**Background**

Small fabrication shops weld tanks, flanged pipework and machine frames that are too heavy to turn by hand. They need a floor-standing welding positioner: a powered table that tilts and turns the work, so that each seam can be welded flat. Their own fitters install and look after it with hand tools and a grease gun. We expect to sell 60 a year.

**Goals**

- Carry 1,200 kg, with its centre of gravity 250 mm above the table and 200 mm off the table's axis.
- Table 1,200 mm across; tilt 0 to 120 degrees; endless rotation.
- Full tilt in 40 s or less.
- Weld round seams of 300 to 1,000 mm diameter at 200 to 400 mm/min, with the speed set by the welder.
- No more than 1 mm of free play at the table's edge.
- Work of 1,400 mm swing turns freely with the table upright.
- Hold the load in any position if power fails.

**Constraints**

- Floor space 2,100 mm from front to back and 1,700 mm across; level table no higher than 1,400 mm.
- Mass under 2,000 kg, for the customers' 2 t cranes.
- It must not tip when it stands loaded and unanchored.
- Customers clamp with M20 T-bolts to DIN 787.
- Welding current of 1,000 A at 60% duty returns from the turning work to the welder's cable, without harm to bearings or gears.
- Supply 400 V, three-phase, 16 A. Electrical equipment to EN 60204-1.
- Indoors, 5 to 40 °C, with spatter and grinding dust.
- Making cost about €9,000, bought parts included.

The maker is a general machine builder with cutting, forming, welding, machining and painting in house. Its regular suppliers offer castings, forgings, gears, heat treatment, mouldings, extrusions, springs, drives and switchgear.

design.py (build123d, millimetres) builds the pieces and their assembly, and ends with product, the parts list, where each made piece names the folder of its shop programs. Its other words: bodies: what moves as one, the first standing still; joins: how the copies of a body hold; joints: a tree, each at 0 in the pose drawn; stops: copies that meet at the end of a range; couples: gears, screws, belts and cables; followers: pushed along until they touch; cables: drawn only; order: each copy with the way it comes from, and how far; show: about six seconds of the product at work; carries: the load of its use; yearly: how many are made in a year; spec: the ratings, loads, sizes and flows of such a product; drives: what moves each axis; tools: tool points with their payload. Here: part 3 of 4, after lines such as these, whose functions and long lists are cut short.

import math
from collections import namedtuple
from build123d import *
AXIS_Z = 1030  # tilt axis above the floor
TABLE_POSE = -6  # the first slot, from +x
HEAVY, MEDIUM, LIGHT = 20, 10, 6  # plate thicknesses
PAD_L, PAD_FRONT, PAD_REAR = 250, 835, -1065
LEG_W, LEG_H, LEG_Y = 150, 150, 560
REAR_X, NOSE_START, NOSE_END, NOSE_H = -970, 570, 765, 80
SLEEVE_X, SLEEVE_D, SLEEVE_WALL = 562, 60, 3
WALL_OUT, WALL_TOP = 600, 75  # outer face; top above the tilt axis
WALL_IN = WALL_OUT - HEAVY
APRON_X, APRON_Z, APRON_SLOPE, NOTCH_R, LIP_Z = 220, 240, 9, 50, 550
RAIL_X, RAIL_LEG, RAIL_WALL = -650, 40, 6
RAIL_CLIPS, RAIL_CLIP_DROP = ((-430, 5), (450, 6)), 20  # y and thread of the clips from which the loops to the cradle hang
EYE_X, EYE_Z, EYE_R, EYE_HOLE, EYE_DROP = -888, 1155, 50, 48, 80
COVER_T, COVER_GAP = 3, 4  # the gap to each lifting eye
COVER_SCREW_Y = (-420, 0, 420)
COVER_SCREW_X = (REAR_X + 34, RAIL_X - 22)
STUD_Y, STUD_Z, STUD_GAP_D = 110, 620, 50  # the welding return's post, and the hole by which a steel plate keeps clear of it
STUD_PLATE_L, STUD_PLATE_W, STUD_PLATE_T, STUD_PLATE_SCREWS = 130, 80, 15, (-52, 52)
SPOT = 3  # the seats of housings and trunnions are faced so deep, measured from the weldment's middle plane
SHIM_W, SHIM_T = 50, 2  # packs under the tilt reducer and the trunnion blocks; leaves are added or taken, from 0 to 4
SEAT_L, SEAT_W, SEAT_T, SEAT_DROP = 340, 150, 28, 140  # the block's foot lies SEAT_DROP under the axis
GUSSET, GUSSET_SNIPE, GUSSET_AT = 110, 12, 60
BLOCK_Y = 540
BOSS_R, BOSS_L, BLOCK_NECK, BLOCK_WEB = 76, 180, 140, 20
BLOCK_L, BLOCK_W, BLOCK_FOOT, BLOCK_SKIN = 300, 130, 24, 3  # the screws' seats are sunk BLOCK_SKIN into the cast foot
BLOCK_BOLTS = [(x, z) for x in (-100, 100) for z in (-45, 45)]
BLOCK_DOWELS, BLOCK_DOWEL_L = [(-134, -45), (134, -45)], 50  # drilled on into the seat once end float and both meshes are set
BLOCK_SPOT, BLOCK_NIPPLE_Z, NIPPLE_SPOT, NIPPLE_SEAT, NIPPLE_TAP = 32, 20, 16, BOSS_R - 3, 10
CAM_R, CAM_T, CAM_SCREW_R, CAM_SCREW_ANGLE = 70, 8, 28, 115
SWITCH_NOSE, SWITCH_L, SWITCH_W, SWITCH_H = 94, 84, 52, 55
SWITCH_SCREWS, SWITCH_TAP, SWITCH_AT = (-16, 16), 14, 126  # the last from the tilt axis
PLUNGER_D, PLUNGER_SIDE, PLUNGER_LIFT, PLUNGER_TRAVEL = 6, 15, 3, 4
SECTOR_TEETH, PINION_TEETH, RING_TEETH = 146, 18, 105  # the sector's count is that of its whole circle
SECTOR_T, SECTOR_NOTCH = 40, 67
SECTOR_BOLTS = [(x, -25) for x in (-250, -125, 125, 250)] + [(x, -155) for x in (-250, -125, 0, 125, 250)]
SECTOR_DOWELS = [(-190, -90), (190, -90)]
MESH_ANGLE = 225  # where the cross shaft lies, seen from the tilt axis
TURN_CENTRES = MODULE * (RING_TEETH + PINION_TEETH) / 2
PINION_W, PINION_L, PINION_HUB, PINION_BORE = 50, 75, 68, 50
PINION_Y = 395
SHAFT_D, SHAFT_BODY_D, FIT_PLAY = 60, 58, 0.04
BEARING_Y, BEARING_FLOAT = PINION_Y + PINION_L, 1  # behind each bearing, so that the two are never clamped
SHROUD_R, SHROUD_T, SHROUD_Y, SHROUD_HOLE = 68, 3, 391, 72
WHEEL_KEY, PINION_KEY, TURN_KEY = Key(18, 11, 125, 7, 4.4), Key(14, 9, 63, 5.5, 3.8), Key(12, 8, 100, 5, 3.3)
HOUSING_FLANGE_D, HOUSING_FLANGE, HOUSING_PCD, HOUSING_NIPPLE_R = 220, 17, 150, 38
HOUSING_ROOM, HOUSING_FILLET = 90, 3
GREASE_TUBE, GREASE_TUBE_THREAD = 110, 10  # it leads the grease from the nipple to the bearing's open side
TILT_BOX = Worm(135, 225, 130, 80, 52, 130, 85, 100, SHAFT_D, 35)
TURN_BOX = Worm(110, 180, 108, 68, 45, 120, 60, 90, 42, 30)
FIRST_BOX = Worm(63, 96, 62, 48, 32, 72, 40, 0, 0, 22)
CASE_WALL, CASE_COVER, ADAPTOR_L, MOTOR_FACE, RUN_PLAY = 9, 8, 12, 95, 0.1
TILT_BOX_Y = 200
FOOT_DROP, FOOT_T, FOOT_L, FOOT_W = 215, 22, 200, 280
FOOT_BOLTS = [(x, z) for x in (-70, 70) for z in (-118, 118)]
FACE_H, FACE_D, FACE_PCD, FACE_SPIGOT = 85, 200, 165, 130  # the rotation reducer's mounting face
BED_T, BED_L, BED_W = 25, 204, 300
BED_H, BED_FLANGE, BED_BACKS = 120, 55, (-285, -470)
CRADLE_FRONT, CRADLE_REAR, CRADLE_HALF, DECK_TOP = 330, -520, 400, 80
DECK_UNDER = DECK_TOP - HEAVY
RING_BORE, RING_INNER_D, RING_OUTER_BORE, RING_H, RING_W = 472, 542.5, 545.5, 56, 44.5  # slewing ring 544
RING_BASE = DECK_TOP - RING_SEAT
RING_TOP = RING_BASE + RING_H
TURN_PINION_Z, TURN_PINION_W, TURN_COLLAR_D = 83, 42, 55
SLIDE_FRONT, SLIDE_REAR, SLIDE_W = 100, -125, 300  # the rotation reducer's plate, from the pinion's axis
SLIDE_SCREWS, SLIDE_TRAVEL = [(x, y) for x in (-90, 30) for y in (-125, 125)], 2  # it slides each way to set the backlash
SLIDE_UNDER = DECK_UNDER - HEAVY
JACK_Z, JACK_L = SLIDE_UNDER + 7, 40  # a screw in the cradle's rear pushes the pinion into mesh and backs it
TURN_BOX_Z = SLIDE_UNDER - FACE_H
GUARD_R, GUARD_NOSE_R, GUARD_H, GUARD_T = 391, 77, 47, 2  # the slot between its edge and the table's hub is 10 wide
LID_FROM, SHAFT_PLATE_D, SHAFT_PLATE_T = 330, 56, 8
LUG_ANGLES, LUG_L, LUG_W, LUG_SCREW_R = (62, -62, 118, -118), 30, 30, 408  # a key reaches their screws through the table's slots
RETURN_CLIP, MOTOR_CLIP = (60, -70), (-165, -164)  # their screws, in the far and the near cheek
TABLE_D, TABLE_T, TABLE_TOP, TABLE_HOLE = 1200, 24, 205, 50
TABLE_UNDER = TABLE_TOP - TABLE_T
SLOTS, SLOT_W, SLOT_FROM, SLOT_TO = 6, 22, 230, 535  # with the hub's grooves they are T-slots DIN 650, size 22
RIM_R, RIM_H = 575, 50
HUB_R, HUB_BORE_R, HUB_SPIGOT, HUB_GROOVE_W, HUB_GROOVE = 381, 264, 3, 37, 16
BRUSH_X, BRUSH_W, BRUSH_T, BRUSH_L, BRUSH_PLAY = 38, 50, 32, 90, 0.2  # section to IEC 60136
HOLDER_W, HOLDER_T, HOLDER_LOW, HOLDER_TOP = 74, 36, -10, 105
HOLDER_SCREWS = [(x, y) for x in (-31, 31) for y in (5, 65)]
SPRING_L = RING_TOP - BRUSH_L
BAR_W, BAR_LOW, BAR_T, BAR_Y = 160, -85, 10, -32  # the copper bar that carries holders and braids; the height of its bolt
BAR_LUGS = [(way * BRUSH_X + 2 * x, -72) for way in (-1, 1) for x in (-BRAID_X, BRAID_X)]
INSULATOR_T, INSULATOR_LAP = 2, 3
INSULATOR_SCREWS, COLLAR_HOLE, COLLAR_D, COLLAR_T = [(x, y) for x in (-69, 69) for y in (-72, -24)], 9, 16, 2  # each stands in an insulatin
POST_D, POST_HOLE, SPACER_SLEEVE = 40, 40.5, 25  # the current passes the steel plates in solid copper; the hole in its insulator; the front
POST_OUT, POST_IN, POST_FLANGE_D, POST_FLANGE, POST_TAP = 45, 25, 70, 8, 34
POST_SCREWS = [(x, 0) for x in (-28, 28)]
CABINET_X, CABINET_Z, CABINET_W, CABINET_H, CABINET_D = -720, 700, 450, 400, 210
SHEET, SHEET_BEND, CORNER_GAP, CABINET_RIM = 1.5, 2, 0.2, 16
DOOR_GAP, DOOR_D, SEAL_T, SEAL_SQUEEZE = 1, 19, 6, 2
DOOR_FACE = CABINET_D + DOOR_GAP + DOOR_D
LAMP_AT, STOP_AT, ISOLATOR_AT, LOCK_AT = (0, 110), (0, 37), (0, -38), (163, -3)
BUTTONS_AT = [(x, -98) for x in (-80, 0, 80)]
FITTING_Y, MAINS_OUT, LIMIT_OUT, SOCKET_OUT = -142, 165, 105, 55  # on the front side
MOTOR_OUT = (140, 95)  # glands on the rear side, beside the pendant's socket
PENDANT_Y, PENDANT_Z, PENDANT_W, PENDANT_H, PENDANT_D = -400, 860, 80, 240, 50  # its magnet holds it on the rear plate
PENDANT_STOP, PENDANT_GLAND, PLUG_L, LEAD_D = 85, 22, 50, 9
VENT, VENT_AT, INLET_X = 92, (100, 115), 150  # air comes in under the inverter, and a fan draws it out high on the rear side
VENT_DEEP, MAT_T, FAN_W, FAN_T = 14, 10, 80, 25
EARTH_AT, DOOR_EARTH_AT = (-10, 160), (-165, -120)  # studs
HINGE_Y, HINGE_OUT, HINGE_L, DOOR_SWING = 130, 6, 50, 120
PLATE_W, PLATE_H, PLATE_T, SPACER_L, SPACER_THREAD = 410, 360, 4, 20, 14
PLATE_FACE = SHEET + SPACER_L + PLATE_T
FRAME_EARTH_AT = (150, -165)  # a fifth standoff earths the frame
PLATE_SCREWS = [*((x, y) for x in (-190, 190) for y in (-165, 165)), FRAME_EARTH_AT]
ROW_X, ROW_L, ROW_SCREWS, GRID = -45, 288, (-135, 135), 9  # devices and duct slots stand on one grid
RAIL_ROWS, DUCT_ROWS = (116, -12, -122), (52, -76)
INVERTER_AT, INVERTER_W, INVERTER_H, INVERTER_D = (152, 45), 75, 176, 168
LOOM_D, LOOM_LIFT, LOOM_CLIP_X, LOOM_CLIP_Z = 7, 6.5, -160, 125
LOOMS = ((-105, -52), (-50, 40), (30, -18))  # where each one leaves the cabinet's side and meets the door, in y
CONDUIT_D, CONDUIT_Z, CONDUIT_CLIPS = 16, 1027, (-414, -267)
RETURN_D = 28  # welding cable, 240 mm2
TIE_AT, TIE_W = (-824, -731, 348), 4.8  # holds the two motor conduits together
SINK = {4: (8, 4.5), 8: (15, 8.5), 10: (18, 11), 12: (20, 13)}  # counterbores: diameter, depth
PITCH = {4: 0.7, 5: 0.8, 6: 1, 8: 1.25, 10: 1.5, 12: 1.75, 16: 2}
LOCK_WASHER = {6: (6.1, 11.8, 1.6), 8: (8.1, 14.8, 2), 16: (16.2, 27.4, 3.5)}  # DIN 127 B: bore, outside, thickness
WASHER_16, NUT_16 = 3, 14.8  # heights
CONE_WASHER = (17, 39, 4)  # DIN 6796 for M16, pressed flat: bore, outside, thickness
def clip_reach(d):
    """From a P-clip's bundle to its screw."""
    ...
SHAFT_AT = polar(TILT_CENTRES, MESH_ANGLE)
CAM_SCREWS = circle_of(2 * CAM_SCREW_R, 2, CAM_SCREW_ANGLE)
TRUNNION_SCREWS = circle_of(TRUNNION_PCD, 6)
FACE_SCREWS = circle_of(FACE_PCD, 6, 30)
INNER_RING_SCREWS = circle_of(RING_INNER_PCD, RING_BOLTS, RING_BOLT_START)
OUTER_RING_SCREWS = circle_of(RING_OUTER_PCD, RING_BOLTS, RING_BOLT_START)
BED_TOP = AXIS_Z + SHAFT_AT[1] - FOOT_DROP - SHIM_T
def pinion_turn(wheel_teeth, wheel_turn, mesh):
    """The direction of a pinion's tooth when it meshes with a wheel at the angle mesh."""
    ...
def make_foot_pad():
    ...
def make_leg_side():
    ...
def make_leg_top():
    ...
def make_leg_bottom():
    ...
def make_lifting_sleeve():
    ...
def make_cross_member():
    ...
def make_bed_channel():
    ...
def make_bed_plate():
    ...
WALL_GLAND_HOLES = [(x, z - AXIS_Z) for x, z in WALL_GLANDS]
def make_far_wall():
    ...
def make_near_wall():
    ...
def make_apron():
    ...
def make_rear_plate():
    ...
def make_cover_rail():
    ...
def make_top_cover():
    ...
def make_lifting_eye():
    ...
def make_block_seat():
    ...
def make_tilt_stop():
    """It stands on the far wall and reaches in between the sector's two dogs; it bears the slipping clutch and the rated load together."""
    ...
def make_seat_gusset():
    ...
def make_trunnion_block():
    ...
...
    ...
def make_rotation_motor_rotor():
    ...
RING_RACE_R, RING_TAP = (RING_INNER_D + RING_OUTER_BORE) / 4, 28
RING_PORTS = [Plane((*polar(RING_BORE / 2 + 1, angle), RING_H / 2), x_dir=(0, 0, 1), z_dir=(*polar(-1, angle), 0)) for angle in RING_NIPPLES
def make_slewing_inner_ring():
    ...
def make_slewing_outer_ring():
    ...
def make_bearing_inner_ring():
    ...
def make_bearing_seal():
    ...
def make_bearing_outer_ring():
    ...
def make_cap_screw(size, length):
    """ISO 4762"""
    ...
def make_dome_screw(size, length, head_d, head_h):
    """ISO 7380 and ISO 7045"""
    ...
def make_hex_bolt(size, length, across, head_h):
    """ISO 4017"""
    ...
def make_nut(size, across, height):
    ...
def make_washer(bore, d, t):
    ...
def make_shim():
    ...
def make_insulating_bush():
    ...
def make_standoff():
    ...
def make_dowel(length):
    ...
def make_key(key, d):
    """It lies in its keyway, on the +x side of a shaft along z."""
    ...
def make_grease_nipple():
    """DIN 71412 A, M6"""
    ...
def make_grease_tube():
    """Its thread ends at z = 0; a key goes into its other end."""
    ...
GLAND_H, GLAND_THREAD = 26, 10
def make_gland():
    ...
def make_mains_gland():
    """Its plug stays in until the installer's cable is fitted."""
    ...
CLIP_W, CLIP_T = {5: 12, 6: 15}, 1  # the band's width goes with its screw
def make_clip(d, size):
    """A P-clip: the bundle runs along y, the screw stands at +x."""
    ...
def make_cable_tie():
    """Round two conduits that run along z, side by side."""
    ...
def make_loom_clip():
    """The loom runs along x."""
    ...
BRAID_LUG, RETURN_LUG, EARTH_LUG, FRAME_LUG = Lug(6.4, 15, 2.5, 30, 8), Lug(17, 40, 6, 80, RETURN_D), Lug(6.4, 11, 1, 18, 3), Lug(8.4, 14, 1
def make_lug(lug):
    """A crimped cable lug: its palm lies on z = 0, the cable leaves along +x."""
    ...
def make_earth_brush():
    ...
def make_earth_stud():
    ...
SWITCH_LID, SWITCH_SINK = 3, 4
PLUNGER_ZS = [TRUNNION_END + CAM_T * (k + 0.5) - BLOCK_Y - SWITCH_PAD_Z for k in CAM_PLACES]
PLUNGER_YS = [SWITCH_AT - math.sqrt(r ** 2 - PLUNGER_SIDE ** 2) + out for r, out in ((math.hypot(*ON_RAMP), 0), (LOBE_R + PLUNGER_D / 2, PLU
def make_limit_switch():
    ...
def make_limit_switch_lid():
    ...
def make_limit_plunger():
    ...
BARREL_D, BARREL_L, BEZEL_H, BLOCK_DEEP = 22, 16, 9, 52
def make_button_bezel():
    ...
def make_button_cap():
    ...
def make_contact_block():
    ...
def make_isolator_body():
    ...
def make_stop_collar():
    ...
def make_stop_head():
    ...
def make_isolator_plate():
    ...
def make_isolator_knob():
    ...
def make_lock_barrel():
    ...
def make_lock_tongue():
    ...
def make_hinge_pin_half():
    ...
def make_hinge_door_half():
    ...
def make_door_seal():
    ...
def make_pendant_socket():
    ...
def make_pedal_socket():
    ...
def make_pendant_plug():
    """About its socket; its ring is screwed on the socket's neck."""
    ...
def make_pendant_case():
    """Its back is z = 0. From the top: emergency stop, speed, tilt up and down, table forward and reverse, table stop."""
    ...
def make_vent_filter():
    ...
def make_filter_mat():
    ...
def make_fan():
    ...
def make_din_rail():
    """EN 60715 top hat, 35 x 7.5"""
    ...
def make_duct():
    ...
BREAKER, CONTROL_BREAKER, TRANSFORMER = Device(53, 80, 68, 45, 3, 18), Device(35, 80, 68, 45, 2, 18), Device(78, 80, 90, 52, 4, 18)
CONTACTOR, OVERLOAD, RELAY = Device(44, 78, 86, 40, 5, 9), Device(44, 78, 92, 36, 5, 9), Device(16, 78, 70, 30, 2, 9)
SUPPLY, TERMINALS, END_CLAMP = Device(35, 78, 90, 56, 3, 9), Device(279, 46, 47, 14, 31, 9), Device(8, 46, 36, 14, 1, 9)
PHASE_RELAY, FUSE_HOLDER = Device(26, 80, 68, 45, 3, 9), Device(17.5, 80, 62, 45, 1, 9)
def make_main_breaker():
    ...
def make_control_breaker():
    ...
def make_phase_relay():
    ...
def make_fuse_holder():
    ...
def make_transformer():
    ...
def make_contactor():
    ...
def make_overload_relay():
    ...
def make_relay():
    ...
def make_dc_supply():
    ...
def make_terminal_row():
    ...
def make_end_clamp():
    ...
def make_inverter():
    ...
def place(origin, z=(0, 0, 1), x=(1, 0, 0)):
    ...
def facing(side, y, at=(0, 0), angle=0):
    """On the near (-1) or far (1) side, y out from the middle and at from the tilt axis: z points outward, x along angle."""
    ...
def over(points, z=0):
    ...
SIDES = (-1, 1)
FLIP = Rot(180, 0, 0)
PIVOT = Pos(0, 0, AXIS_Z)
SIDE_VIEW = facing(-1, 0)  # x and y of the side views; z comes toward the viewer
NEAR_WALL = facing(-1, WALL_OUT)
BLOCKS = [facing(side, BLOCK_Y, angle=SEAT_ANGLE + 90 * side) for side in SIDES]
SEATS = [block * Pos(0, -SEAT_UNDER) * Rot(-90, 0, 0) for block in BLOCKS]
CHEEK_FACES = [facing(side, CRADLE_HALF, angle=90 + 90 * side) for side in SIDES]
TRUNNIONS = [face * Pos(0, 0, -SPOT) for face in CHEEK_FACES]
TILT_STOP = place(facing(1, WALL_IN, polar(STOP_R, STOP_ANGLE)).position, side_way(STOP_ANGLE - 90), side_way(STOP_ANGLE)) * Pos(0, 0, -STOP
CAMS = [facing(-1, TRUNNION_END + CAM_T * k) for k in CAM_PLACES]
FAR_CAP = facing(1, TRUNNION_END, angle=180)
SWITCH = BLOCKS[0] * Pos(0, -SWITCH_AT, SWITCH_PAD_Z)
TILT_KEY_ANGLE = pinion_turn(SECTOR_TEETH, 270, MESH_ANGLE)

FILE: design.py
CROSS_SHAFT = facing(1, 0, SHAFT_AT, TILT_KEY_ANGLE)
HOUSINGS = [facing(-1, WALL_OUT - SPOT, SHAFT_AT, 90), facing(1, WALL_OUT - SPOT, SHAFT_AT, 120)]
TILT_CASE = facing(-1, -TILT_BOX_Y, SHAFT_AT)
TILT_FIRST = TILT_CASE * place((-stage_gap(TILT_BOX), -TILT_BOX.centres, 0), (1, 0, 0), (0, 0, 1))
SLIDE = PIVOT * Pos(-TURN_CENTRES, 0, SLIDE_UNDER)
JACK = place((CRADLE_REAR, 0, AXIS_Z + JACK_Z), (-1, 0, 0), (0, 1, 0))
TURN_CASE = place((-TURN_CENTRES, 0, AXIS_Z + TURN_BOX_Z), x=(0, 1, 0))
TURN_FIRST = TURN_CASE * place((-stage_gap(TURN_BOX), -TURN_BOX.centres, 0), (-1, 0, 0), (0, -1, 0))
TILT_WORM, TURN_WORM = (case * place((0, -box.centres, 0), (1, 0, 0), (0, 1, 0)) for case, box in ((TILT_CASE, TILT_BOX), (TURN_CASE, TURN_BOX)))
TILT_MOTOR = TILT_FIRST * place((MOTOR_FACE, -FIRST_BOX.centres, 0), (-1, 0, 0), (0, 1, 0))
TURN_MOTOR = TURN_FIRST * place((MOTOR_FACE, -FIRST_BOX.centres, 0), (-1, 0, 0), (0, 0, -1))  # its terminal box faces the cradle's open underside
TURN_PINION = PIVOT * Pos(-TURN_CENTRES, 0, TURN_PINION_Z) * Rot(0, 0, pinion_turn(RING_TEETH, TABLE_POSE, 180))
TURN_WHEEL = TURN_PINION * Pos(0, 0, TURN_BOX_Z - TURN_PINION_Z)
TABLE = PIVOT * Rot(0, 0, TABLE_POSE)
BRUSH_PLATE = place((CRADLE_FRONT, 0, AXIS_Z), (1, 0, 0), (0, 1, 0))
BAR_FACE = BRUSH_PLATE * Pos(0, 0, INSULATOR_T + BAR_T)
HOLDERS = [BAR_FACE * Pos(way * BRUSH_X, 0) for way in SIDES]
BRAID_LUGS = [BAR_FACE * at * Rot(0, 0, 90) for at in over(BAR_LUGS)]
STUD_PLATE = place((REAR_X + LIGHT, STUD_Y, STUD_Z), (1, 0, 0), (0, 0, 1))
RETURN_SLEEVE, RETURN_POST = BRUSH_PLATE * Pos(0, BAR_Y, INSULATOR_T) * FLIP, STUD_PLATE * Pos(0, 0, STUD_PLATE_T)
RETURN_LUGS = [RETURN_SLEEVE * Pos(0, 0, SPACER_SLEEVE), RETURN_POST * Pos(0, 0, POST_IN)]
CONE_SEATS = [BAR_FACE * Pos(0, BAR_Y), *(lug * Pos(0, 0, RETURN_LUG.t) for lug in RETURN_LUGS), RETURN_POST * Pos(0, 0, -POST_OUT) * FLIP]  # the welder's lug goes under the last one
CONE_TOPS = [seat * Pos(0, 0, CONE_WASHER[2]) for seat in CONE_SEATS]
RAIL_HOLDS = [place((RAIL_X, y, AXIS_Z + WALL_TOP - RAIL_CLIP_DROP - clip_reach(d)), (1, 0, 0), (0, 0, 1)) for (y, _), d in zip(RAIL_CLIPS, (CONDUIT_D, RETURN_D))]
RETURN_HOLDS = [place((RETURN_CLIP[0], CRADLE_HALF - HEAVY, AXIS_Z + RETURN_CLIP[1] - clip_reach(RETURN_D)), (0, -1, 0), (0, 0, 1)), RAIL_HOLDS[1]]
CONDUIT_HOLDS = [*(place((x, -WALL_OUT, CONDUIT_Z), (0, -1, 0), (0, 0, -1)) for x in CONDUIT_CLIPS), RAIL_HOLDS[0],
                 place((MOTOR_CLIP[0], HEAVY - CRADLE_HALF, AXIS_Z + MOTOR_CLIP[1] - clip_reach(CONDUIT_D)), (0, 1, 0), (0, 0, 1))]
CABINET = place((CABINET_X, -WALL_OUT, CABINET_Z), (0, -1, 0))
PANEL = CABINET * Pos(0, 0, PLATE_FACE)
DOOR = CABINET * Pos(0, 0, DOOR_FACE)
HINGES = [CABINET * Pos(-CABINET_W / 2 - HINGE_OUT, way * HINGE_Y, CABINET_D + DOOR_GAP / 2) for way in SIDES]
BUTTONS = [DOOR * at for at in over([LAMP_AT, *BUTTONS_AT])]


def cabinet_side(way, y, out):
    """On the cabinet's rear (-1) or front (1) side, z outward."""
    return CABINET * place((way * CABINET_W / 2, y, out), (way, 0, 0), (0, 0, -way))


CABINET_GLANDS = [cabinet_side(1, FITTING_Y, MAINS_OUT), cabinet_side(1, FITTING_Y, LIMIT_OUT), *(cabinet_side(-1, FITTING_Y, out) for out in MOTOR_OUT)]
FRAME_GLANDS = [NEAR_WALL * at for at in over(WALL_GLAND_HOLES)]
SOCKETS = [cabinet_side(way, FITTING_Y, SOCKET_OUT) for way in SIDES]  # the pendant's, and one for a foot switch
PENDANT = place((REAR_X, PENDANT_Y, PENDANT_Z), (-1, 0, 0), (0, -1, 0))
OUTLET, INLET = cabinet_side(-1, *VENT_AT), CABINET * place((INLET_X, -CABINET_H / 2, VENT_AT[1]), (0, -1, 0))
FRAME_EARTH = PANEL * Pos(*FRAME_EARTH_AT) * Rot(0, 0, 180)
EARTH_STUDS = [cabinet_side(-1, *EARTH_AT) * Pos(0, 0, -SHEET) * FLIP * Rot(0, 0, 90), DOOR * Pos(*DOOR_EARTH_AT, -SHEET) * FLIP * Rot(0, 0, 90)]
LOOM_CLIPS = [at for side_y, door_y in LOOMS for at in (cabinet_side(-1, side_y, LOOM_CLIP_Z) * Pos(0, 0, -SHEET) * FLIP, DOOR * Pos(LOOM_CLIP_X, door_y, -SHEET) * FLIP)]
# Switchgear: its rail, and its place on the grid.
GEAR = {"phase relay": (0, -19, PHASE_RELAY), "main breaker": (0, -14, BREAKER), "control breaker": (0, -7, CONTROL_BREAKER), "fuse": (0, -3, FUSE_HOLDER), "transformer": (0, 4, TRANSFORMER),
        "main contactor": (1, -18, CONTACTOR), "up contactor": (1, -12, CONTACTOR), "down contactor": (1, -7, CONTACTOR), "overload": (1, -1, OVERLOAD),
        "forward relay": (1, 3.5, RELAY), "reverse relay": (1, 5.5, RELAY), "supply": (1, 9, SUPPLY), "terminals": (2, ROW_X // GRID, TERMINALS)}


def on_rail(name):
    row, column, _ = GEAR[name]
    return PANEL * Pos(column * GRID, RAIL_ROWS[row])


if __name__ == "__main__":
    pad, leg_side, leg_top, leg_bottom, sleeve = make_foot_pad(), make_leg_side(), make_leg_top(), make_leg_bottom(), make_lifting_sleeve()
    cross_member, bed_channel, eye, seat, gusset = make_cross_member(), make_bed_channel(), make_lifting_eye(), make_block_seat(), make_seat_gusset()
    block, bush, trunnion, dog, bearing_seal = make_trunnion_block(), make_trunnion_bush(), make_trunnion(), make_stop_dog(), make_bearing_seal()
    pinion, housing, inner_ring, outer_ring = make_tilt_pinion(), make_bearing_housing(), make_bearing_inner_ring(), make_bearing_outer_ring()
    first_case, input_worm, pinion_key, guard_lug, rib = make_first_stage_case(), make_input_worm(), make_key(PINION_KEY, PINION_BORE), make_guard_lug(), make_table_rib()
    holder, spring, brush, braid_lug, return_lug, earth_lug = make_brush_holder(), make_brush_spring(), make_earth_brush(), make_lug(BRAID_LUG), make_lug(RETURN_LUG), make_lug(EARTH_LUG)
    nipple, gland, gland_nut, clip, plunger, stud = make_grease_nipple(), make_gland(), make_nut(25, 32, 6), make_clip(CONDUIT_D, 5), make_limit_plunger(), make_earth_stud()
    pin_half, door_half, bezel, cap, contacts = make_hinge_pin_half(), make_hinge_door_half(), make_button_bezel(), make_button_cap(), make_contact_block()
    din_rail, duct, contactor, relay = make_din_rail(), make_duct(), make_contactor(), make_relay()
    return_clip, shim, shroud, shroud_end, guard_floor = make_clip(RETURN_D, 6), make_shim(), make_pinion_shroud(), make_shroud_end(), make_guard_floor()
    vent, mat, socket_nut, stop_head = make_vent_filter(), make_filter_mat(), make_nut(20, 24, 3), make_stop_head()
    grease_tube, collar, cone_washer, post_bolt = make_grease_tube(), make_insulating_bush(), make_washer(*CONE_WASHER), make_hex_bolt(16, 35, 24, 10)
    screw = {size: make_cap_screw(*size) for size in ((4, 40), (5, 10), (5, 60), (6, 10), (6, 12), (6, 16), (6, 20), (6, 25), (8, 16), (8, 20), (10, 25), (12, 25), (12, 35), (12, 45), (12, 60), (12, 80), (16, 40), (16, 45))}
    button_screw, pan_screw = make_dome_screw(6, 10, 10.5, 3.3), make_dome_screw(4, 8, 8, 3.1)
    washer_16, nut_6, standoff = make_washer(17, 30, WASHER_16), make_nut(6, 10, 5.2), make_standoff()
    lock_washer = {size: make_washer(*sizes) for size, sizes in LOCK_WASHER.items()}
    long_dowel, short_dowel, washer_6, loom_clip, end_clamp = make_dowel(BLOCK_DOWEL_L), make_dowel(40), make_washer(6.4, 12, 1.6), make_loom_clip(), make_end_clamp()
    LEGS = [place((0, side * LEG_Y, HEAVY), (0, -1, 0)) for side in SIDES]
    FOOT_TOPS = [block_at * place((x, BLOCK_FOOT - SEAT_DROP, z), (0, 1, 0)) for block_at in BLOCKS for x, z in BLOCK_BOLTS]
    SLIDE_SEATS = [SLIDE * hole * FLIP for hole in over(SLIDE_SCREWS)]
    REDUCER_FEET = [TILT_CASE * place((x, FOOT_T - FOOT_DROP, z), (0, 1, 0)) for x, z in FOOT_BOLTS]
    assembly = Compound(children=[
        # frame
        *[place((x - way * PAD_L / 2, side * LEG_Y, HEAVY * (way != side)), (0, 0, way * side), (way, 0, 0)) * pad for side in SIDES for way, x in ((-1, PAD_REAR), (1, PAD_FRONT))],  # Foot pad
        *[leg * Pos(0, 0, z) * leg_side for leg in LEGS for z in (-LEG_W / 2, LEG_W / 2 - LIGHT)],  # Leg side
        *[leg * leg_top for leg in LEGS],  # Leg top
        *[Pos((REAR_X + NOSE_END) / 2, side * LEG_Y, HEAVY) * leg_bottom for side in SIDES],  # Leg bottom
        *[leg * Pos(SLEEVE_X, LEG_H / 2) * sleeve for leg in LEGS],  # Lifting sleeve
        *[place((x, 0, HEAVY + LEG_H / 2), (0, way, 0), (0, 0, 1)) * cross_member for way, x in ((1, REAR_X), (-1, APRON_X))],  # Cross member
        facing(-1, WALL_IN) * make_near_wall(),  # Near wall-1
        facing(-1, -WALL_OUT) * make_far_wall(),  # Far wall-1
        *[place((x, 0, BED_TOP - BED_T - BED_H / 2), (0, way, 0), (0, 0, 1)) * bed_channel for way, x in zip(SIDES, BED_BACKS)],  # Bed channel
        Pos(SHAFT_AT[0], TILT_BOX_Y, BED_TOP - BED_T) * make_bed_plate(),  # Bed plate-1
        SIDE_VIEW * make_apron(),  # Apron-1
        SIDE_VIEW * make_rear_plate(),  # Rear plate-1
        place((RAIL_X, 0, AXIS_Z + WALL_TOP), (0, -1, 0), (-1, 0, 0)) * make_cover_rail(),  # Cover rail-1
        *[facing(side, WALL_OUT, (EYE_X, EYE_Z - AXIS_Z), 90 + 90 * side) * eye for side in SIDES],  # Lifting eye
        *[seat_at * seat for seat_at in SEATS],  # Block seat
        *[seat_at * place((x + MEDIUM / 2, BLOCK_Y - WALL_IN, 0), (-1, 0, 0), (0, 1, 0)) * gusset for seat_at in SEATS for x in (-GUSSET_AT, GUSSET_AT)],  # Seat gusset
        TILT_STOP * make_tilt_stop(),  # Tilt stop-1
        *[facing(side, SHROUD_Y, SHAFT_AT, MESH_ANGLE - 180) * shroud for side in SIDES],  # Pinion shroud
        *[facing(side, SHROUD_Y - SHROUD_T, SHAFT_AT) * shroud_end for side in SIDES],  # Shroud end
        PIVOT * Pos(0, 0, WALL_TOP) * make_top_cover(),  # Top cover-1
        *[PIVOT * Pos(x, y, WALL_TOP + COVER_T) * button_screw for x in COVER_SCREW_X for y in COVER_SCREW_Y],  # Cover screw
        # tilt drive
        TILT_CASE * make_tilt_reducer_case(),  # Tilt reducer case-1
        TILT_FIRST * first_case,  # Tilt first stage case-1
        CROSS_SHAFT * Pos(0, 0, TILT_BOX_Y) * make_tilt_worm_wheel(),  # Tilt worm wheel-1
        TILT_WORM * make_tilt_worm(),  # Tilt worm-1
        TILT_MOTOR * Pos(0, 0, MOTOR_FACE) * input_worm,  # Tilt input worm-1
        TILT_MOTOR * make_tilt_motor_stator(),  # Tilt motor stator-1
        TILT_MOTOR * make_tilt_motor_rotor(),  # Tilt motor rotor-1
        TILT_MOTOR * make_tilt_motor_cowl(),  # Tilt motor cowl-1
        TILT_MOTOR * make_tilt_brake(),  # Tilt brake-1
        *[foot * Pos(0, 0, -FOOT_T - SHIM_T) * shim for foot in REDUCER_FEET],  # Reducer shim
        *[foot * washer_16 for foot in REDUCER_FEET],  # Reducer washer
        *[foot * Pos(0, 0, WASHER_16) * screw[16, 45] for foot in REDUCER_FEET],  # Reducer screw
        CROSS_SHAFT * make_cross_shaft(),  # Cross shaft-1
        CROSS_SHAFT * Pos(0, 0, TILT_BOX_Y) * make_key(WHEEL_KEY, SHAFT_D),  # Wheel key-1
        *[CROSS_SHAFT * Pos(0, 0, z) * pinion_key for _, _, z in SHAFT_KEYS[1:]],  # Pinion key
        *[facing(side, PINION_Y, SHAFT_AT, TILT_KEY_ANGLE) * pinion for side in SIDES],  # Tilt pinion
        *[facing(side, BEARING_Y, SHAFT_AT) * inner_ring for side in SIDES],  # Bearing inner ring
        *[facing(side, BEARING_Y, SHAFT_AT) * outer_ring for side in SIDES],  # Bearing outer ring
        *[facing(side, BEARING_Y, SHAFT_AT) * bearing_seal for side in SIDES],  # Bearing seal
        *[at * housing for at in HOUSINGS],  # Bearing housing

        *[at * hole * screw[8, 20] for at in HOUSINGS for hole in over(HOUSING_HOLES, HOUSING_FLANGE - SINK[8][1])],  # Housing screw
        *[at * Pos(HOUSING_NIPPLE_R, 0, HOUSING_FLANGE) * nipple for at in HOUSINGS],  # Grease nipple
        *[at * Pos(HOUSING_NIPPLE_R, 0, GREASE_TUBE_THREAD) * grease_tube for at in HOUSINGS],  # Grease tube
        # tilt axis
        *[at * block for at in BLOCKS],  # Trunnion block
        *[at * end * Pos(0, 0, BOSS_L / 2) * bush for at in BLOCKS for end in (Location(), FLIP)],  # Trunnion bush
        *[at * place((0, NIPPLE_SEAT, BLOCK_NIPPLE_Z), (0, 1, 0)) * nipple for at in BLOCKS],  # Grease nipple
        *[at * Pos(x, -z, SEAT_T) * Rot(0, 0, 90 if z > 0 else -90) * shim for at in SEATS for x, z in BLOCK_BOLTS],  # Block shim
        *[foot * washer_16 for foot in FOOT_TOPS],  # Block washer
        *[foot * Pos(0, 0, WASHER_16) * screw[16, 45] for foot in FOOT_TOPS],  # Block screw
        *[at * Pos(x, -z, SEAT_T + SHIM_T + BLOCK_FOOT - BLOCK_DOWEL_L) * long_dowel for at in SEATS for x, z in BLOCK_DOWELS],  # Block dowel
        *[at * trunnion for at in TRUNNIONS],  # Trunnion
        *[at * hole * FLIP * screw[12, 35] for at in TRUNNIONS for hole in over(TRUNNION_SCREWS, SPOT - HEAVY)],  # Trunnion screw
        CAMS[0] * make_level_cam(),  # Level cam-1
        CAMS[1] * make_tilt_cam(),  # Tilt cam-1
        *[CAMS[1] * hole * washer_6 for hole in over(CAM_SCREWS, CAM_T)],  # Cam washer
        *[CAMS[1] * hole * screw[6, 25] for hole in over(CAM_SCREWS, CAM_T + 1.6)],  # Cam screw
        CAMS[2] * make_work_cam(),  # Work cam-1
        CAMS[2] * Pos(0, 0, CAM_T) * lock_washer[6],  # Work washer-1
        CAMS[2] * Pos(0, 0, CAM_T + LOCK_WASHER[6][2]) * screw[6, 25],  # Work screw-1
        FAR_CAP * make_trunnion_cap(),  # Trunnion cap-1
        *[FAR_CAP * hole * screw[6, 20] for hole in over(CAM_SCREWS, CAM_T)],  # Cap screw
        SWITCH * make_limit_switch(),  # Limit switch-1
        SWITCH * Pos(0, 0, SWITCH_H - SWITCH_LID) * make_limit_switch_lid(),  # Limit switch lid-1
        *[SWITCH * place((-PLUNGER_SIDE, y, z), (0, 1, 0)) * plunger for y, z in zip(PLUNGER_YS, PLUNGER_ZS)],  # Limit plunger
        *[SWITCH * Pos(x, 0, SWITCH_H - SWITCH_SINK) * screw[5, 60] for x in SWITCH_SCREWS],  # Switch screw
        # cradle
        facing(-1, CRADLE_HALF - HEAVY) * make_cheek(),  # Cheek-1
        facing(-1, -CRADLE_HALF) * make_far_cheek(),  # Far cheek-1
        PIVOT * Pos(0, 0, DECK_UNDER) * make_deck(),  # Deck-1
        SIDE_VIEW * make_cradle_front(),  # Cradle front-1
        place((CRADLE_REAR, 0, AXIS_Z + REAR_MIDDLE), (1, 0, 0), (0, 1, 0)) * make_cradle_rear(),  # Cradle rear-1
        CHEEK_FACES[0] * make_sector(),  # Sector-1
        CHEEK_FACES[1] * make_far_sector(),  # Far sector-1
        *[at * hole * short_dowel for at in CHEEK_FACES for hole in over(SECTOR_DOWELS, -HEAVY)],  # Sector dowel
        *[at * hole * screw[12, 45] for at in CHEEK_FACES for hole in over(SECTOR_BOLTS, SECTOR_T - SINK[12][1])],  # Sector screw
        *[CHEEK_FACES[1] * at * dog for at in DOGS],  # Stop dog
        *[CHEEK_FACES[1] * hole * screw[12, 25] for hole in over(DOG_HOLES, SECTOR_T + HEAVY - SINK[12][1])],  # Dog screw
        PIVOT * Pos(0, 0, DECK_TOP) * make_gear_guard(),  # Gear guard-1
        PIVOT * Pos(0, 0, DECK_TOP) * make_front_guard(),  # Front guard-1
        *[PIVOT * Pos(0, 0, DECK_TOP) * turn * guard_floor for turn in (Location(), Pos(0, 0, GUARD_T) * FLIP)],  # Guard floor
        PIVOT * Pos(0, 0, DECK_TOP + GUARD_H) * make_guard_lid(),  # Guard lid-1
        *[PIVOT * Rot(0, 0, a) * Pos(LUG_SCREW_R, 0, DECK_TOP) * guard_lug for a in LUG_ANGLES],  # Guard lug
        *[PIVOT * hole * screw[6, 16] for hole in over(DECK_LUG_HOLES, DECK_TOP + COVER_T)],  # Guard screw
        # rotation drive
        TURN_CASE * make_rotation_reducer_case(),  # Rotation reducer case-1
        TURN_FIRST * first_case,  # Rotation first stage case-1
        TURN_WHEEL * make_rotation_worm_wheel(),  # Rotation worm wheel-1
        TURN_WORM * make_rotation_worm(),  # Rotation worm-1
        TURN_MOTOR * Pos(0, 0, MOTOR_FACE) * input_worm,  # Rotation input worm-1
        TURN_MOTOR * make_rotation_motor_stator(),  # Rotation motor stator-1
        TURN_MOTOR * make_rotation_motor_rotor(),  # Rotation motor rotor-1
        TURN_MOTOR * make_rotation_motor_cowl(),  # Rotation motor cowl-1
        TURN_MOTOR * make_rotation_brake(),  # Rotation brake-1
        SLIDE * make_reducer_slide(),  # Reducer slide-1
        *[SLIDE * hole * screw[10, 25] for hole in over(FACE_SCREWS, HEAVY - SINK[10][1])],  # Flange screw
        *[at * washer_16 for at in SLIDE_SEATS],  # Slide washer
        *[at * Pos(0, 0, WASHER_16) * screw[16, 40] for at in SLIDE_SEATS],  # Slide screw
        JACK * Pos(0, 0, JACK_L + CRADLE_REAR + TURN_CENTRES - SLIDE_REAR) * make_hex_bolt(10, JACK_L, 16, 6.4),  # Jack screw-1
        JACK * make_nut(10, 16, 8.4),  # Jack nut-1
        TURN_PINION * make_rotation_pinion(),  # Rotation pinion-1
        TURN_PINION * Pos(0, 0, TURN_KEY_Z) * make_key(TURN_KEY, TURN_BOX.bore),  # Rotation key-1
        TURN_WHEEL * FLIP * Pos(0, 0, TURN_BOX.hub_half) * make_shaft_plate(),  # Shaft plate-1
        TURN_WHEEL * FLIP * Pos(0, 0, TURN_BOX.hub_half + SHAFT_PLATE_T) * lock_washer[16],  # Shaft washer-1
        TURN_WHEEL * FLIP * Pos(0, 0, TURN_BOX.hub_half + SHAFT_PLATE_T + LOCK_WASHER[16][2]) * screw[16, 40],  # Shaft screw-1
        PIVOT * Pos(0, 0, RING_BASE) * make_slewing_inner_ring(),  # Slewing inner ring-1
        TABLE * Pos(0, 0, RING_BASE) * make_slewing_outer_ring(),  # Slewing outer ring-1
        *[PIVOT * hole * screw[12, 60] for hole in over(INNER_RING_SCREWS, RING_BASE + RING_W)],  # Ring screw
        *[PIVOT * Pos(0, 0, RING_BASE) * port.location * nipple for port in RING_PORTS],  # Grease nipple
        # table
        TABLE * Pos(0, 0, TABLE_UNDER) * make_table_plate(),  # Table plate-1
        TABLE * Pos(0, 0, RING_TOP) * make_table_hub(),  # Table hub-1
        TABLE * Pos(0, 0, TABLE_UNDER - RIM_H) * make_table_rim(),  # Table rim-1
        *[TABLE * Rot(0, 0, 360 * (k + 0.5) / SLOTS) * place((HUB_R + RIB_L / 2, MEDIUM / 2, TABLE_UNDER), (0, -1, 0)) * rib for k in range(SLOTS)],  # Table rib
        *[TABLE * hole * screw[12, 80] for hole in over(OUTER_RING_SCREWS, TABLE_TOP - SINK[12][1])],  # Table screw
        # welding return
        BRUSH_PLATE * make_brush_insulator(),  # Brush insulator-1
        BAR_FACE * Pos(0, 0, -BAR_T) * make_return_bar(),  # Return bar-1
        *[BAR_FACE * hole * collar for hole in over(INSULATOR_SCREWS)],  # Insulating bush
        *[BAR_FACE * hole * washer_6 for hole in over(INSULATOR_SCREWS, COLLAR_T)],  # Insulator washer
        *[BAR_FACE * hole * screw[6, 25] for hole in over(INSULATOR_SCREWS, COLLAR_T + 1.6)],  # Insulator screw
        *[at * holder for at in HOLDERS],  # Brush holder
        *[at * hole * screw[4, 40] for at in HOLDERS for hole in over(HOLDER_SCREWS, HOLDER_T - SINK[4][1])],  # Holder screw
        *[at * place((0, 0, (BRUSH_T + BRUSH_PLAY) / 2), (0, 1, 0)) * spring for at in HOLDERS],  # Brush spring
        *[at * Pos(0, SPRING_L, BRUSH_PLAY / 2) * brush for at in HOLDERS],  # Earth brush
        *[at * braid_lug for at in BRAID_LUGS],  # Braid lug
        *[at * Pos(0, 0, BRAID_LUG.t) * lock_washer[6] for at in BRAID_LUGS],  # Braid washer
        *[at * Pos(0, 0, BRAID_LUG.t + LOCK_WASHER[6][2]) * screw[6, 12] for at in BRAID_LUGS],  # Braid screw
        RETURN_SLEEVE * make_return_sleeve(),  # Return sleeve-1
        STUD_PLATE * make_stud_insulator(),  # Stud insulator-1
        *[STUD_PLATE * FLIP * Pos(0, y, LIGHT) * screw[6, 20] for y in STUD_PLATE_SCREWS],  # Stud plate screw
        RETURN_POST * make_return_post(),  # Return post-1
        *[RETURN_POST * hole * screw[6, 20] for hole in over(POST_SCREWS, POST_FLANGE)],  # Post screw
        *[at * return_lug for at in RETURN_LUGS],  # Return lug
        *[at * cone_washer for at in CONE_SEATS],  # Stud spring washer
        CONE_TOPS[0] * make_hex_bolt(16, 70, 24, 10),  # Return stud-1
        CONE_TOPS[1] * make_nut(16, 24, NUT_16),  # Stud nut-1
        *[at * post_bolt for at in CONE_TOPS[2:]],  # Post bolt
        *[at * return_clip for at in RETURN_HOLDS],  # Return clip
        *[at * Pos(clip_reach(RETURN_D), 0, 2 * CLIP_T) * screw[6, 10] for at in RETURN_HOLDS],  # Return clip screw
        # cabinet
        CABINET * make_cabinet(),  # Cabinet-1
        CABINET * make_cabinet_end(),  # Cabinet end-1
        CABINET * Rot(0, 0, 180) * make_cabinet_bottom(),  # Cabinet bottom-1
        DOOR * Rot(0, 180, 0) * make_door(),  # Door-1
        DOOR * FLIP * Pos(0, 0, SHEET) * make_door_seal(),  # Door seal-1
        *[at * pin_half for at in HINGES],  # Hinge pin half
        *[at * door_half for at in HINGES],  # Hinge door half
        DOOR * Pos(*LOCK_AT) * make_lock_barrel(),  # Lock barrel-1
        DOOR * Pos(*LOCK_AT, -SHEET) * FLIP * make_nut(19, 22, 4),  # Lock nut-1
        DOOR * Pos(*LOCK_AT) * Rot(0, 0, -90) * make_lock_tongue(),  # Lock tongue-1
        *[at * bezel for at in BUTTONS],  # Button bezel
        *[at * contacts for at in BUTTONS],  # Button contacts
        BUTTONS[0] * cap,  # Red cap-1
        *[at * cap for at in BUTTONS[1::2]],  # Green cap
        BUTTONS[2] * cap,  # Yellow cap-1
        DOOR * Pos(*STOP_AT) * make_stop_collar(),  # Stop collar-1
        DOOR * Pos(*STOP_AT) * stop_head,  # Stop head-1
        DOOR * Pos(*STOP_AT) * contacts,  # Stop contacts-1
        DOOR * Pos(*ISOLATOR_AT) * make_isolator_plate(),  # Isolator plate-1
        DOOR * Pos(*ISOLATOR_AT) * make_isolator_knob(),  # Isolator knob-1
        DOOR * Pos(*ISOLATOR_AT) * make_isolator_body(),  # Isolator body-1
        *[at * stud for at in EARTH_STUDS],  # Earth stud
        *[at * Pos(0, 0, 1) * earth_lug for at in EARTH_STUDS],  # Earth lug
        *[at * Pos(0, 0, 1 + EARTH_LUG.t) * lock_washer[6] for at in EARTH_STUDS],  # Earth washer
        *[at * Pos(0, 0, 1 + EARTH_LUG.t + LOCK_WASHER[6][2]) * nut_6 for at in EARTH_STUDS],  # Earth nut
        CABINET_GLANDS[0] * make_mains_gland(),  # Mains gland-1
        *[at * gland for at in (*CABINET_GLANDS[1:], *FRAME_GLANDS)],  # Gland
        *[at * FLIP * Pos(0, 0, SHEET) * gland_nut for at in CABINET_GLANDS],  # Gland nut
        SOCKETS[0] * make_pendant_socket(),  # Pendant socket-1
        SOCKETS[1] * make_pedal_socket(),  # Pedal socket-1
        *[at * FLIP * Pos(0, 0, SHEET) * socket_nut for at in SOCKETS],  # Socket nut
        SOCKETS[0] * make_pendant_plug(),  # Pendant plug-1
        PENDANT * make_pendant_case(),  # Pendant case-1
        PENDANT * Pos(0, PENDANT_STOP, PENDANT_D) * stop_head,  # Pendant stop-1
        OUTLET * vent,  # Fan filter-1
        OUTLET * mat,  # Fan mat-1
        OUTLET * Pos(0, 0, -VENT_DEEP) * make_fan(),  # Fan-1
        INLET * vent,  # Inlet filter-1
        INLET * mat,  # Inlet mat-1
        *[CABINET * hole * standoff for hole in over(PLATE_SCREWS, SHEET)],  # Plate standoff
        PANEL * Pos(0, 0, -PLATE_T) * make_mounting_plate(),  # Mounting plate-1
        FRAME_EARTH * make_lug(FRAME_LUG),  # Frame lug-1
        FRAME_EARTH * Pos(0, 0, FRAME_LUG.t) * lock_washer[8],  # Frame washer-1
        *[at * screw[8, 16] for at in (*(PANEL * hole for hole in over(PLATE_SCREWS[:-1])), FRAME_EARTH * Pos(0, 0, FRAME_LUG.t + LOCK_WASHER[8][2]))],  # Cabinet screw
        *[PANEL * Pos(ROW_X, y) * din_rail for y in RAIL_ROWS],  # DIN rail
        *[PANEL * Pos(ROW_X, y) * duct for y in DUCT_ROWS],  # Duct
        *[PANEL * Pos(x, y, 3 if x == INVERTER_AT[0] else 1) * pan_screw for x, y in PLATE_TAPS],  # Panel screw
        on_rail("main breaker") * make_main_breaker(),  # Main breaker-1
        on_rail("control breaker") * make_control_breaker(),  # Control breaker-1
        on_rail("phase relay") * make_phase_relay(),  # Phase relay-1
        on_rail("fuse") * make_fuse_holder(),  # Fuse holder-1
        on_rail("transformer") * make_transformer(),  # Transformer-1
        *[on_rail("transformer") * Pos(way * (TRANSFORMER.w + END_CLAMP.w) / 2, 0) * end_clamp for way in SIDES],  # End clamp
        *[on_rail(name + " contactor") * contactor for name in ("main", "up", "down")],  # Contactor
        on_rail("overload") * make_overload_relay(),  # Overload relay-1
        *[on_rail(name + " relay") * relay for name in ("forward", "reverse")],  # Relay
        on_rail("supply") * make_dc_supply(),  # DC supply-1
        on_rail("terminals") * make_terminal_row(),  # Terminal row-1
        PANEL * Pos(*INVERTER_AT) * make_inverter(),  # Inverter-1
        *[at * loom_clip for at in LOOM_CLIPS],  # Loom clip
        *[at * clip for at in CONDUIT_HOLDS],  # Conduit clip
        *[at * Pos(clip_reach(CONDUIT_D), 0, 2 * CLIP_T) * screw[5, 10] for at in CONDUIT_HOLDS],  # Clip screw
        place(TIE_AT, (1, 0, 0), (0, 1, 0)) * make_cable_tie(),  # Cable tie-1
    ])


# ================================================================ product
def copies(name, count, first=1):
    return [f"{name}-{k}" for k in range(first, first + count)]


def one(*names):
    return [name + "-1" for name in names]


def point(at, x=0, y=0, z=0):
    return [round(v, 3) for v in (at * Pos(x, y, z)).position]


def way_of(at, x=0, y=0, z=1):
    return [round(v, 5) for v in (at * Pos(x, y, z)).position - at.position]


def made(name, material, finish):
    return {name: {"folder": name.lower().replace(" ", "_"), "material": material, "finish": finish}}


def unit(bought, *parts):
    """The pieces of one bought unit: name, material, finish, grams and, if it has any, threads."""
    return {name: {"bought": bought, "material": material, "finish": finish, "grams": grams, **({"threads": threads} if threads else {})} for name, material, finish, grams, *threads in parts}


def thread(male, d, pitch, top, bottom, x=0, y=0):
    return {"male": male, "d": d, "pitch": pitch, "from": [x, y, top], "to": [x, y, bottom]}


BLUE, YELLOW, GREY, BLACK = "#0a69c4 paint", "#e2a312 paint", "#c3c5bd paint", "black plastic"
S235 = "mild steel S235"
FRAME_PLATES = ("Foot pad", "Leg side", "Leg top", "Leg bottom", "Lifting sleeve", "Cross member", "Near wall", "Far wall", "Bed channel", "Bed plate", "Apron", "Rear plate", "Cover rail", "Lifting eye", "Block seat", "Seat gusset", "Tilt stop", "Pinion shroud", "Shroud end")
CRADLE_PLATES = ("Cheek", "Far cheek", "Deck", "Cradle front", "Cradle rear", "Reducer slide")
MADE = [*((name, S235, BLUE) for name in FRAME_PLATES + CRADLE_PLATES), *((name, S235, YELLOW) for name in ("Top cover", "Gear guard", "Front guard", "Guard floor", "Guard lid", "Guard lug", "Stop dog")), ("Shaft plate", S235, "zinc steel"),
        ("Trunnion block", "cast iron", BLUE), ("Bearing housing", "cast iron", BLUE), ("Trunnion bush", "phosphor bronze", "bronze"), ("Trunnion", "alloy steel 42CrMo4", "steel"),
        *((name, "steel C45", "blackened steel") for name in ("Level cam", "Tilt cam", "Work cam", "Trunnion cap")), *((name, "steel C45", YELLOW) for name in ("Sector", "Far sector")), ("Cross shaft", "alloy steel 42CrMo4", "steel"),
        *((name, "case-hardening steel 16MnCr5", "steel") for name in ("Tilt pinion", "Rotation pinion")),
        ("Table plate", S235, "bright steel"), ("Table hub", S235, "steel"), *((name, S235, "#59636a paint") for name in ("Table rim", "Table rib")),
        *((name, "phenolic laminate", "#4a3526 plastic") for name in ("Brush insulator", "Stud insulator")), ("Brush holder", "brass C360", "brass"), ("Brush spring", "stainless steel 304", "stainless steel"),
        *((name, "copper", "copper") for name in ("Return bar", "Return sleeve", "Return post")),
        *((name, "steel DC01", GREY) for name in ("Cabinet", "Cabinet end", "Cabinet bottom", "Door")), ("Mounting plate", "galvanised steel DX51D", "zinc steel")]
# Screws of grade 8.8; those on cradle, table and drives that have no spring washer go in with threadlocker.
STANDARD = {"Cover screw": "ISO7380 M6x10", "Reducer washer": "ISO7089 M16", "Reducer screw": "ISO4762 M16x45", "Housing screw": "ISO4762 M8x20", "Block washer": "ISO7089 M16", "Block screw": "ISO4762 M16x45",
            "Block dowel": f"ISO2338 12x{BLOCK_DOWEL_L}", "Trunnion screw": "ISO4762 M12x35", "Cam washer": "ISO7089 M6", "Cam screw": "ISO4762 M6x25", "Cap screw": "ISO4762 M6x20", "Work screw": "ISO4762 M6x25", "Switch screw": "ISO4762 M5x60", "Sector dowel": "ISO2338 12x40",
            "Sector screw": "ISO4762 M12x45", "Guard screw": "ISO4762 M6x16", "Flange screw": "ISO4762 M10x25", "Shaft screw": "ISO4762 M16x40", "Ring screw": "ISO4762 M12x60", "Table screw": "ISO4762 M12x80",
            "Insulator washer": "ISO7089 M6", "Insulator screw": "ISO4762 M6x25", "Holder screw": "ISO4762 M4x40", "Braid screw": "ISO4762 M6x12", "Stud plate screw": "ISO4762 M6x20", "Post screw": "ISO4762 M6x20",
            "Dog screw": "ISO4762 M12x25", "Slide washer": "ISO7089 M16", "Slide screw": "ISO4762 M16x40", "Jack screw": f"ISO4017 M10x{JACK_L}", "Jack nut": "ISO4032 M10",
            "Return stud": "ISO4017 M16x70", "Stud nut": "ISO4032 M16", "Post bolt": "ISO4017 M16x35",
            "Return clip screw": "ISO4762 M6x10", "Earth nut": "ISO4032 M6", "Cabinet screw": "ISO4762 M8x16", "Panel screw": "ISO7045 M4x8", "Clip screw": "ISO4762 M5x10"}
BARREL_THREAD, BLOCK_THREAD = thread(True, BARREL_D, 1.5, 0, -BARREL_L), thread(False, BARREL_D, 1.5, -SHEET, -BARREL_L)
BOUGHT = [
    unit("two-stage worm gearbox 63/135, ratio 5 x 60, self-locking, hollow shaft 60, 1700 N m, slip clutch in the first stage set to 1550 N m, with IEC 90L B5 induction motor 1.5 kW, 1420 rpm, 400 V 3.5 A and 16 N m spring brake",
         ("Tilt reducer case", "cast iron", BLUE, 34000), ("Tilt first stage case", "cast iron", BLUE, 10000), ("Tilt worm wheel", "bronze", "bronze", 13000), ("Tilt worm", "steel", "steel", 4500),
         ("Tilt input worm", "steel", "steel", 600), ("Tilt motor stator", "aluminium", BLUE, 11000), ("Tilt motor rotor", "steel", "steel", 4000), ("Tilt motor cowl", "mild steel", BLUE, 700), ("Tilt brake", "steel", "zinc steel", 2600)),
    unit("two-stage worm gearbox 63/110, ratio 10 x 50, self-locking, oil sealed in for any position, hollow shaft 42, 1100 N m, with IEC 90S B5 induction motor 1.1 kW, 1420 rpm, 400 V 2.7 A and 16 N m spring brake, 24 V DC 1.25 A",
         ("Rotation reducer case", "cast iron", BLUE, 20000, *(thread(False, 10, PITCH[10], FACE_H, FACE_H - FACE_TAP, x, y) for x, y in FACE_TAPS)), ("Rotation first stage case", "cast iron", BLUE, 10000),
         ("Rotation worm wheel", "bronze", "bronze", 6500), ("Rotation worm", "steel", "steel", 3700), ("Rotation input worm", "steel", "steel", 600), ("Rotation motor stator", "aluminium", BLUE, 9000),
         ("Rotation motor rotor", "steel", "steel", 3400), ("Rotation motor cowl", "mild steel", BLUE, 700), ("Rotation brake", "steel", "zinc steel", 2600)),
    unit("four-point ball slewing ring bearing 472 x 642 x 56, ball circle 544, hardened outer gear module 6, 105 teeth, with centring diameters, lip seals and two grease ports M6",
         ("Slewing inner ring", "bearing steel", "steel", 20000, *({"male": False, "d": 6, "pitch": 1, "from": point(port.location), "to": point(port.location, z=-NIPPLE_TAP)} for port in RING_PORTS)),
         ("Slewing outer ring", "bearing steel", "steel", 23000, *(thread(False, 12, PITCH[12], RING_H, RING_H - RING_TAP, x, y) for x, y in OUTER_RING_SCREWS))),
    unit("ball bearing 6309-RS, 45 x 100 x 25, with a lip seal on one side", ("Bearing inner ring", "bearing steel", "steel", 420), ("Bearing outer ring", "bearing steel", "steel", 410), ("Bearing seal", "rubber NBR", "black rubber", 6)),
    *(unit(f"parallel key DIN 6885 A {key.w} x {key.h} x {key.length}", (name, "steel C45", "steel", round(key.w * key.h * key.length * 0.0075))) for name, key in (("Wheel key", WHEEL_KEY), ("Pinion key", PINION_KEY), ("Rotation key", TURN_KEY))),
    unit("grease nipple M6, DIN 71412 A, straight", ("Grease nipple", "zinc steel", "zinc steel", 3, thread(True, 6, 1, 0, -5.5))),
    unit(f"grease tube 6 x {GREASE_TUBE}, one end threaded M6", ("Grease tube", "brass", "brass", 21, thread(True, 6, 1, 0, -GREASE_TUBE_THREAD - HOUSING_FILLET - 2))),
    unit("three-plunger limit switch, 6 NC, 24 V 3 A, IP67; each sprung plunger opens one contact at 2 mm of its 4, and a second at 2.5", ("Limit switch", "aluminium", "black paint", 330), ("Limit switch lid", "aluminium", "#b4b2a4 paint", 30), ("Limit plunger", "hardened steel", "steel", 6)),
    unit("copper-graphite earth brush 32 x 50 x 90, 500 A at 60% duty, with two braids of 35 mm2", ("Earth brush", "copper graphite", "#6b4a3a plastic", 720)),
    unit("crimp cable lug 35 mm2, M6", ("Braid lug", "copper", "copper", 12)),
    unit("crimp cable lug 240 mm2, M16", ("Return lug", "copper", "copper", 170)),
    unit("conical spring washer M16, DIN 6796, 17 x 39 x 4", ("Stud spring washer", "spring steel", "zinc steel", 30)),
    unit("insulating shoulder bush M6, 6.2 x 8.8 x 11, collar 16 x 2, for 200 C", ("Insulating bush", "PPS-GF40", BLACK, 1.2)),
    *(unit(f"spring lock washer M{size}, DIN 127 B, " + " x ".join(map(str, LOCK_WASHER[size])), (name, "spring steel", "zinc steel", grams))
      for name, size, grams in (("Shaft washer", 16, 10), ("Braid washer", 6, 1), ("Frame washer", 8, 2), ("Earth washer", 6, 1), ("Work washer", 6, 1))),
    unit("slotted shim pack 50 x 50, slot 17, 2 thick in leaves of 0.1", ("Reducer shim", "stainless steel", "stainless steel", 30)),
    unit("slotted shim pack 50 x 50, slot 17, 2 thick in leaves of 0.05", ("Block shim", "stainless steel", "stainless steel", 30)),
    unit("ring terminal 2.5 mm2, M8", ("Frame lug", "copper", "tin", 2)),
    unit("ring terminal 2.5 mm2, M6", ("Earth lug", "copper", "tin", 1)),
    unit("weld stud M6 x 12", ("Earth stud", "mild steel", "copper", 3, thread(True, 6, 1, 12, 1))),
    unit("P-clip 28 mm, band 15 wide, M6", ("Return clip", "zinc steel", "zinc steel", 16)),
    unit("P-clip 16 mm, band 12 wide, M5", ("Conduit clip", "zinc steel", "zinc steel", 8)),
    unit("cable tie 4.8 mm, nylon, round two conduits", ("Cable tie", "pa66", "white plastic", 1)),
    unit("self-adhesive cable clip 16 x 16, for 7 mm", ("Loom clip", "pa66", "white plastic", 1)),
    unit("screw end clamp for a 35 mm rail, 8 wide", ("End clamp", "pa66", "grey plastic", 12)),
    unit("cable gland M25 x 1.5, nylon, IP68", ("Gland", "pa6", BLACK, 19, thread(True, 25, 1.5, 0, -GLAND_THREAD))),
    unit("cable gland M25 x 1.5 with its sealing plug, nylon, IP68", ("Mains gland", "pa6", BLACK, 24, thread(True, 25, 1.5, 0, -GLAND_THREAD))),
    unit("gland locknut M25 x 1.5", ("Gland nut", "pa6", BLACK, 3, thread(False, 25, 1.5, 6, 0))),
    unit("round panel socket 20 mm, 12 pins, 24 V", ("Pendant socket", "zinc", "nickel", 22, thread(True, 20, 1, 0, -12), thread(True, 22, 1, 16, 4))),
    unit("round panel socket 20 mm, 2 pins, 24 V, for a foot switch", ("Pedal socket", "zinc", "nickel", 20, thread(True, 20, 1, 0, -12))),
    unit("locknut M20 x 1 for a panel socket", ("Socket nut", "brass", "nickel", 4, thread(False, 20, 1, 3, 0))),
    unit("round cable plug 20 mm, 12 pins, 24 V, keyed, with screw ring and cable clamp", ("Pendant plug", "zinc", "nickel", 45, thread(False, 22, 1, 16, 6))),
    unit("hand pendant 24 V with magnet back and 5 m lead 12 x 0.5 mm2: tilt up and down, table forward, reverse and stop, speed potentiometer, emergency stop",
         ("Pendant case", "ABS", "#e8c21a plastic", 750), ("Pendant stop", "pa6", "#d8402a plastic", 14)),
    unit("snap-in filter fan 116 x 116, 24 V 3 W, 15 m3/h with its inlet, IP54", ("Fan filter", "ABS", "#c3c5bd plastic", 90), ("Fan mat", "felt", "white felt", 4), ("Fan", "PBT", BLACK, 80)),
    unit("snap-in inlet filter 116 x 116, IP54", ("Inlet filter", "ABS", "#c3c5bd plastic", 90), ("Inlet mat", "felt", "white felt", 4)),
    unit("self-adhesive door seal, EPDM foam 12 x 6", ("Door seal", "foam", "black rubber", 15)),
    unit("weld-on lift-off cabinet hinge 10 x 50, stops at 120 degrees", ("Hinge pin half", "mild steel", GREY, 24), ("Hinge door half", "mild steel", GREY, 18)),
    unit("quarter-turn cabinet lock 19 x 21, tongue 56", ("Lock barrel", "zinc die-cast", "black paint", 40, thread(True, 19, 1, 0, -20)), ("Lock nut", "zinc steel", "zinc steel", 4, thread(False, 19, 1, 4, 0)), ("Lock tongue", "zinc steel", "zinc steel", 40)),
    unit("lit push button 22 mm, 1 NO 1 NC, lamp 24 V", ("Button bezel", "pa66", BLACK, 14, BARREL_THREAD), ("Button contacts", "pa66", "grey plastic", 33, BLOCK_THREAD),
         ("Red cap", "pc", "#c0281e plastic", 3), ("Green cap", "pc", "#168a4c plastic", 3), ("Yellow cap", "pc", "#d6a51c plastic", 3)),
    unit("emergency stop button 22 mm, 40 mm head, twist release, 2 NC, 24 V", ("Stop collar", "pa6", "#e8cf1a plastic", 18, BARREL_THREAD), ("Stop head", "pa6", "#d8402a plastic", 14), ("Stop contacts", "pa6", "grey plastic", 32, BLOCK_THREAD)),
    unit("main isolator switch 3-pole, 400 V 25 A, 22 mm door mounting, lockable", ("Isolator plate", "pa6", "#e8c21a plastic", 40, BARREL_THREAD), ("Isolator knob", "pa6", "#c0181e plastic", 22), ("Isolator body", "pa6", BLACK, 110, BLOCK_THREAD)),

    unit("male-female hexagon standoff M8 x 20 + 14, 13 across flats, steel",
         ("Plate standoff", "zinc steel", "zinc steel", 23, thread(True, 8, PITCH[8], 0, -SPACER_THREAD), thread(False, 8, PITCH[8], SPACER_L, SPACER_L - SPACER_THREAD))),
    unit("DIN rail EN 60715, 35 x 7.5, 288 long", ("DIN rail", "zinc steel", "zinc steel", 95)),
    unit("slotted wiring duct 25 x 40, 288 long", ("Duct", "PVC", "grey plastic", 35)),
    unit("circuit breaker 3-pole, D10, 400 V", ("Main breaker", "pa66", "white plastic", 340)),
    unit("circuit breaker 2-pole, D0.5, 400 V", ("Control breaker", "pa66", "white plastic", 230)),
    unit("phase sequence and phase failure relay 3 x 400 V, 1 changeover contact", ("Phase relay", "pa66", "white plastic", 90)),
    unit("fuse holder for the rail, 230 V, with a fuse 10 x 38, gG 0.5 A", ("Fuse holder", "pa66", "white plastic", 60)),
    unit("control transformer 400 V to 230 V, 100 VA, rail mounting", ("Transformer", "electrical steel", "dark grey paint", 1900)),
    unit("contactor 3-pole, 400 V 12 A, coil 24 V, 1 NO 1 NC", ("Contactor", "pa66", "dark grey plastic", 480)),
    unit("thermal overload relay 400 V, 2.5 to 4 A", ("Overload relay", "pa66", "dark grey plastic", 170)),
    unit("relay 24 V, 2 changeover contacts, in its socket", ("Relay", "pc", "#d9772a plastic", 65)),
    unit("power supply 230 V to 24 V 2.5 A, rail mounting", ("DC supply", "pc", "#3b5f9c plastic", 290)),
    unit("row of 31 screw terminal blocks 4 mm2, 400 V 32 A, four of them earthed to the rail", ("Terminal row", "pa66", "grey plastic", 355)),
    unit("frequency inverter 1.5 kW, 3 x 400 V, 3.7 A, with a relay output 24 V 2 A for a holding brake", ("Inverter", "PC-ABS", "dark grey plastic", 1600)),
]

TILT_DRIVE = one("Tilt reducer case", "Tilt first stage case", "Tilt worm wheel", "Tilt worm", "Tilt input worm", "Tilt motor stator", "Tilt motor rotor", "Tilt motor cowl", "Tilt brake")
TURN_DRIVE = one("Rotation reducer case", "Rotation first stage case", "Rotation worm wheel", "Rotation worm", "Rotation input worm", "Rotation motor stator", "Rotation motor rotor", "Rotation motor cowl", "Rotation brake")
CAPS = ["Red cap-1", "Green cap-1", "Yellow cap-1", "Green cap-2"]
RAIL_GEAR = [one("Phase relay", "Main breaker", "Control breaker", "Fuse holder", "Transformer"), [*copies("Contactor", 3), "Overload relay-1", *copies("Relay", 2), "DC supply-1"], ["Terminal row-1"]]
SIDE_CLIPS, DOOR_CLIPS = (copies("Loom clip", 2 * len(LOOMS))[k::2] for k in (0, 1))
CHEEKS, SECTORS = one("Cheek", "Far cheek"), one("Sector", "Far sector")
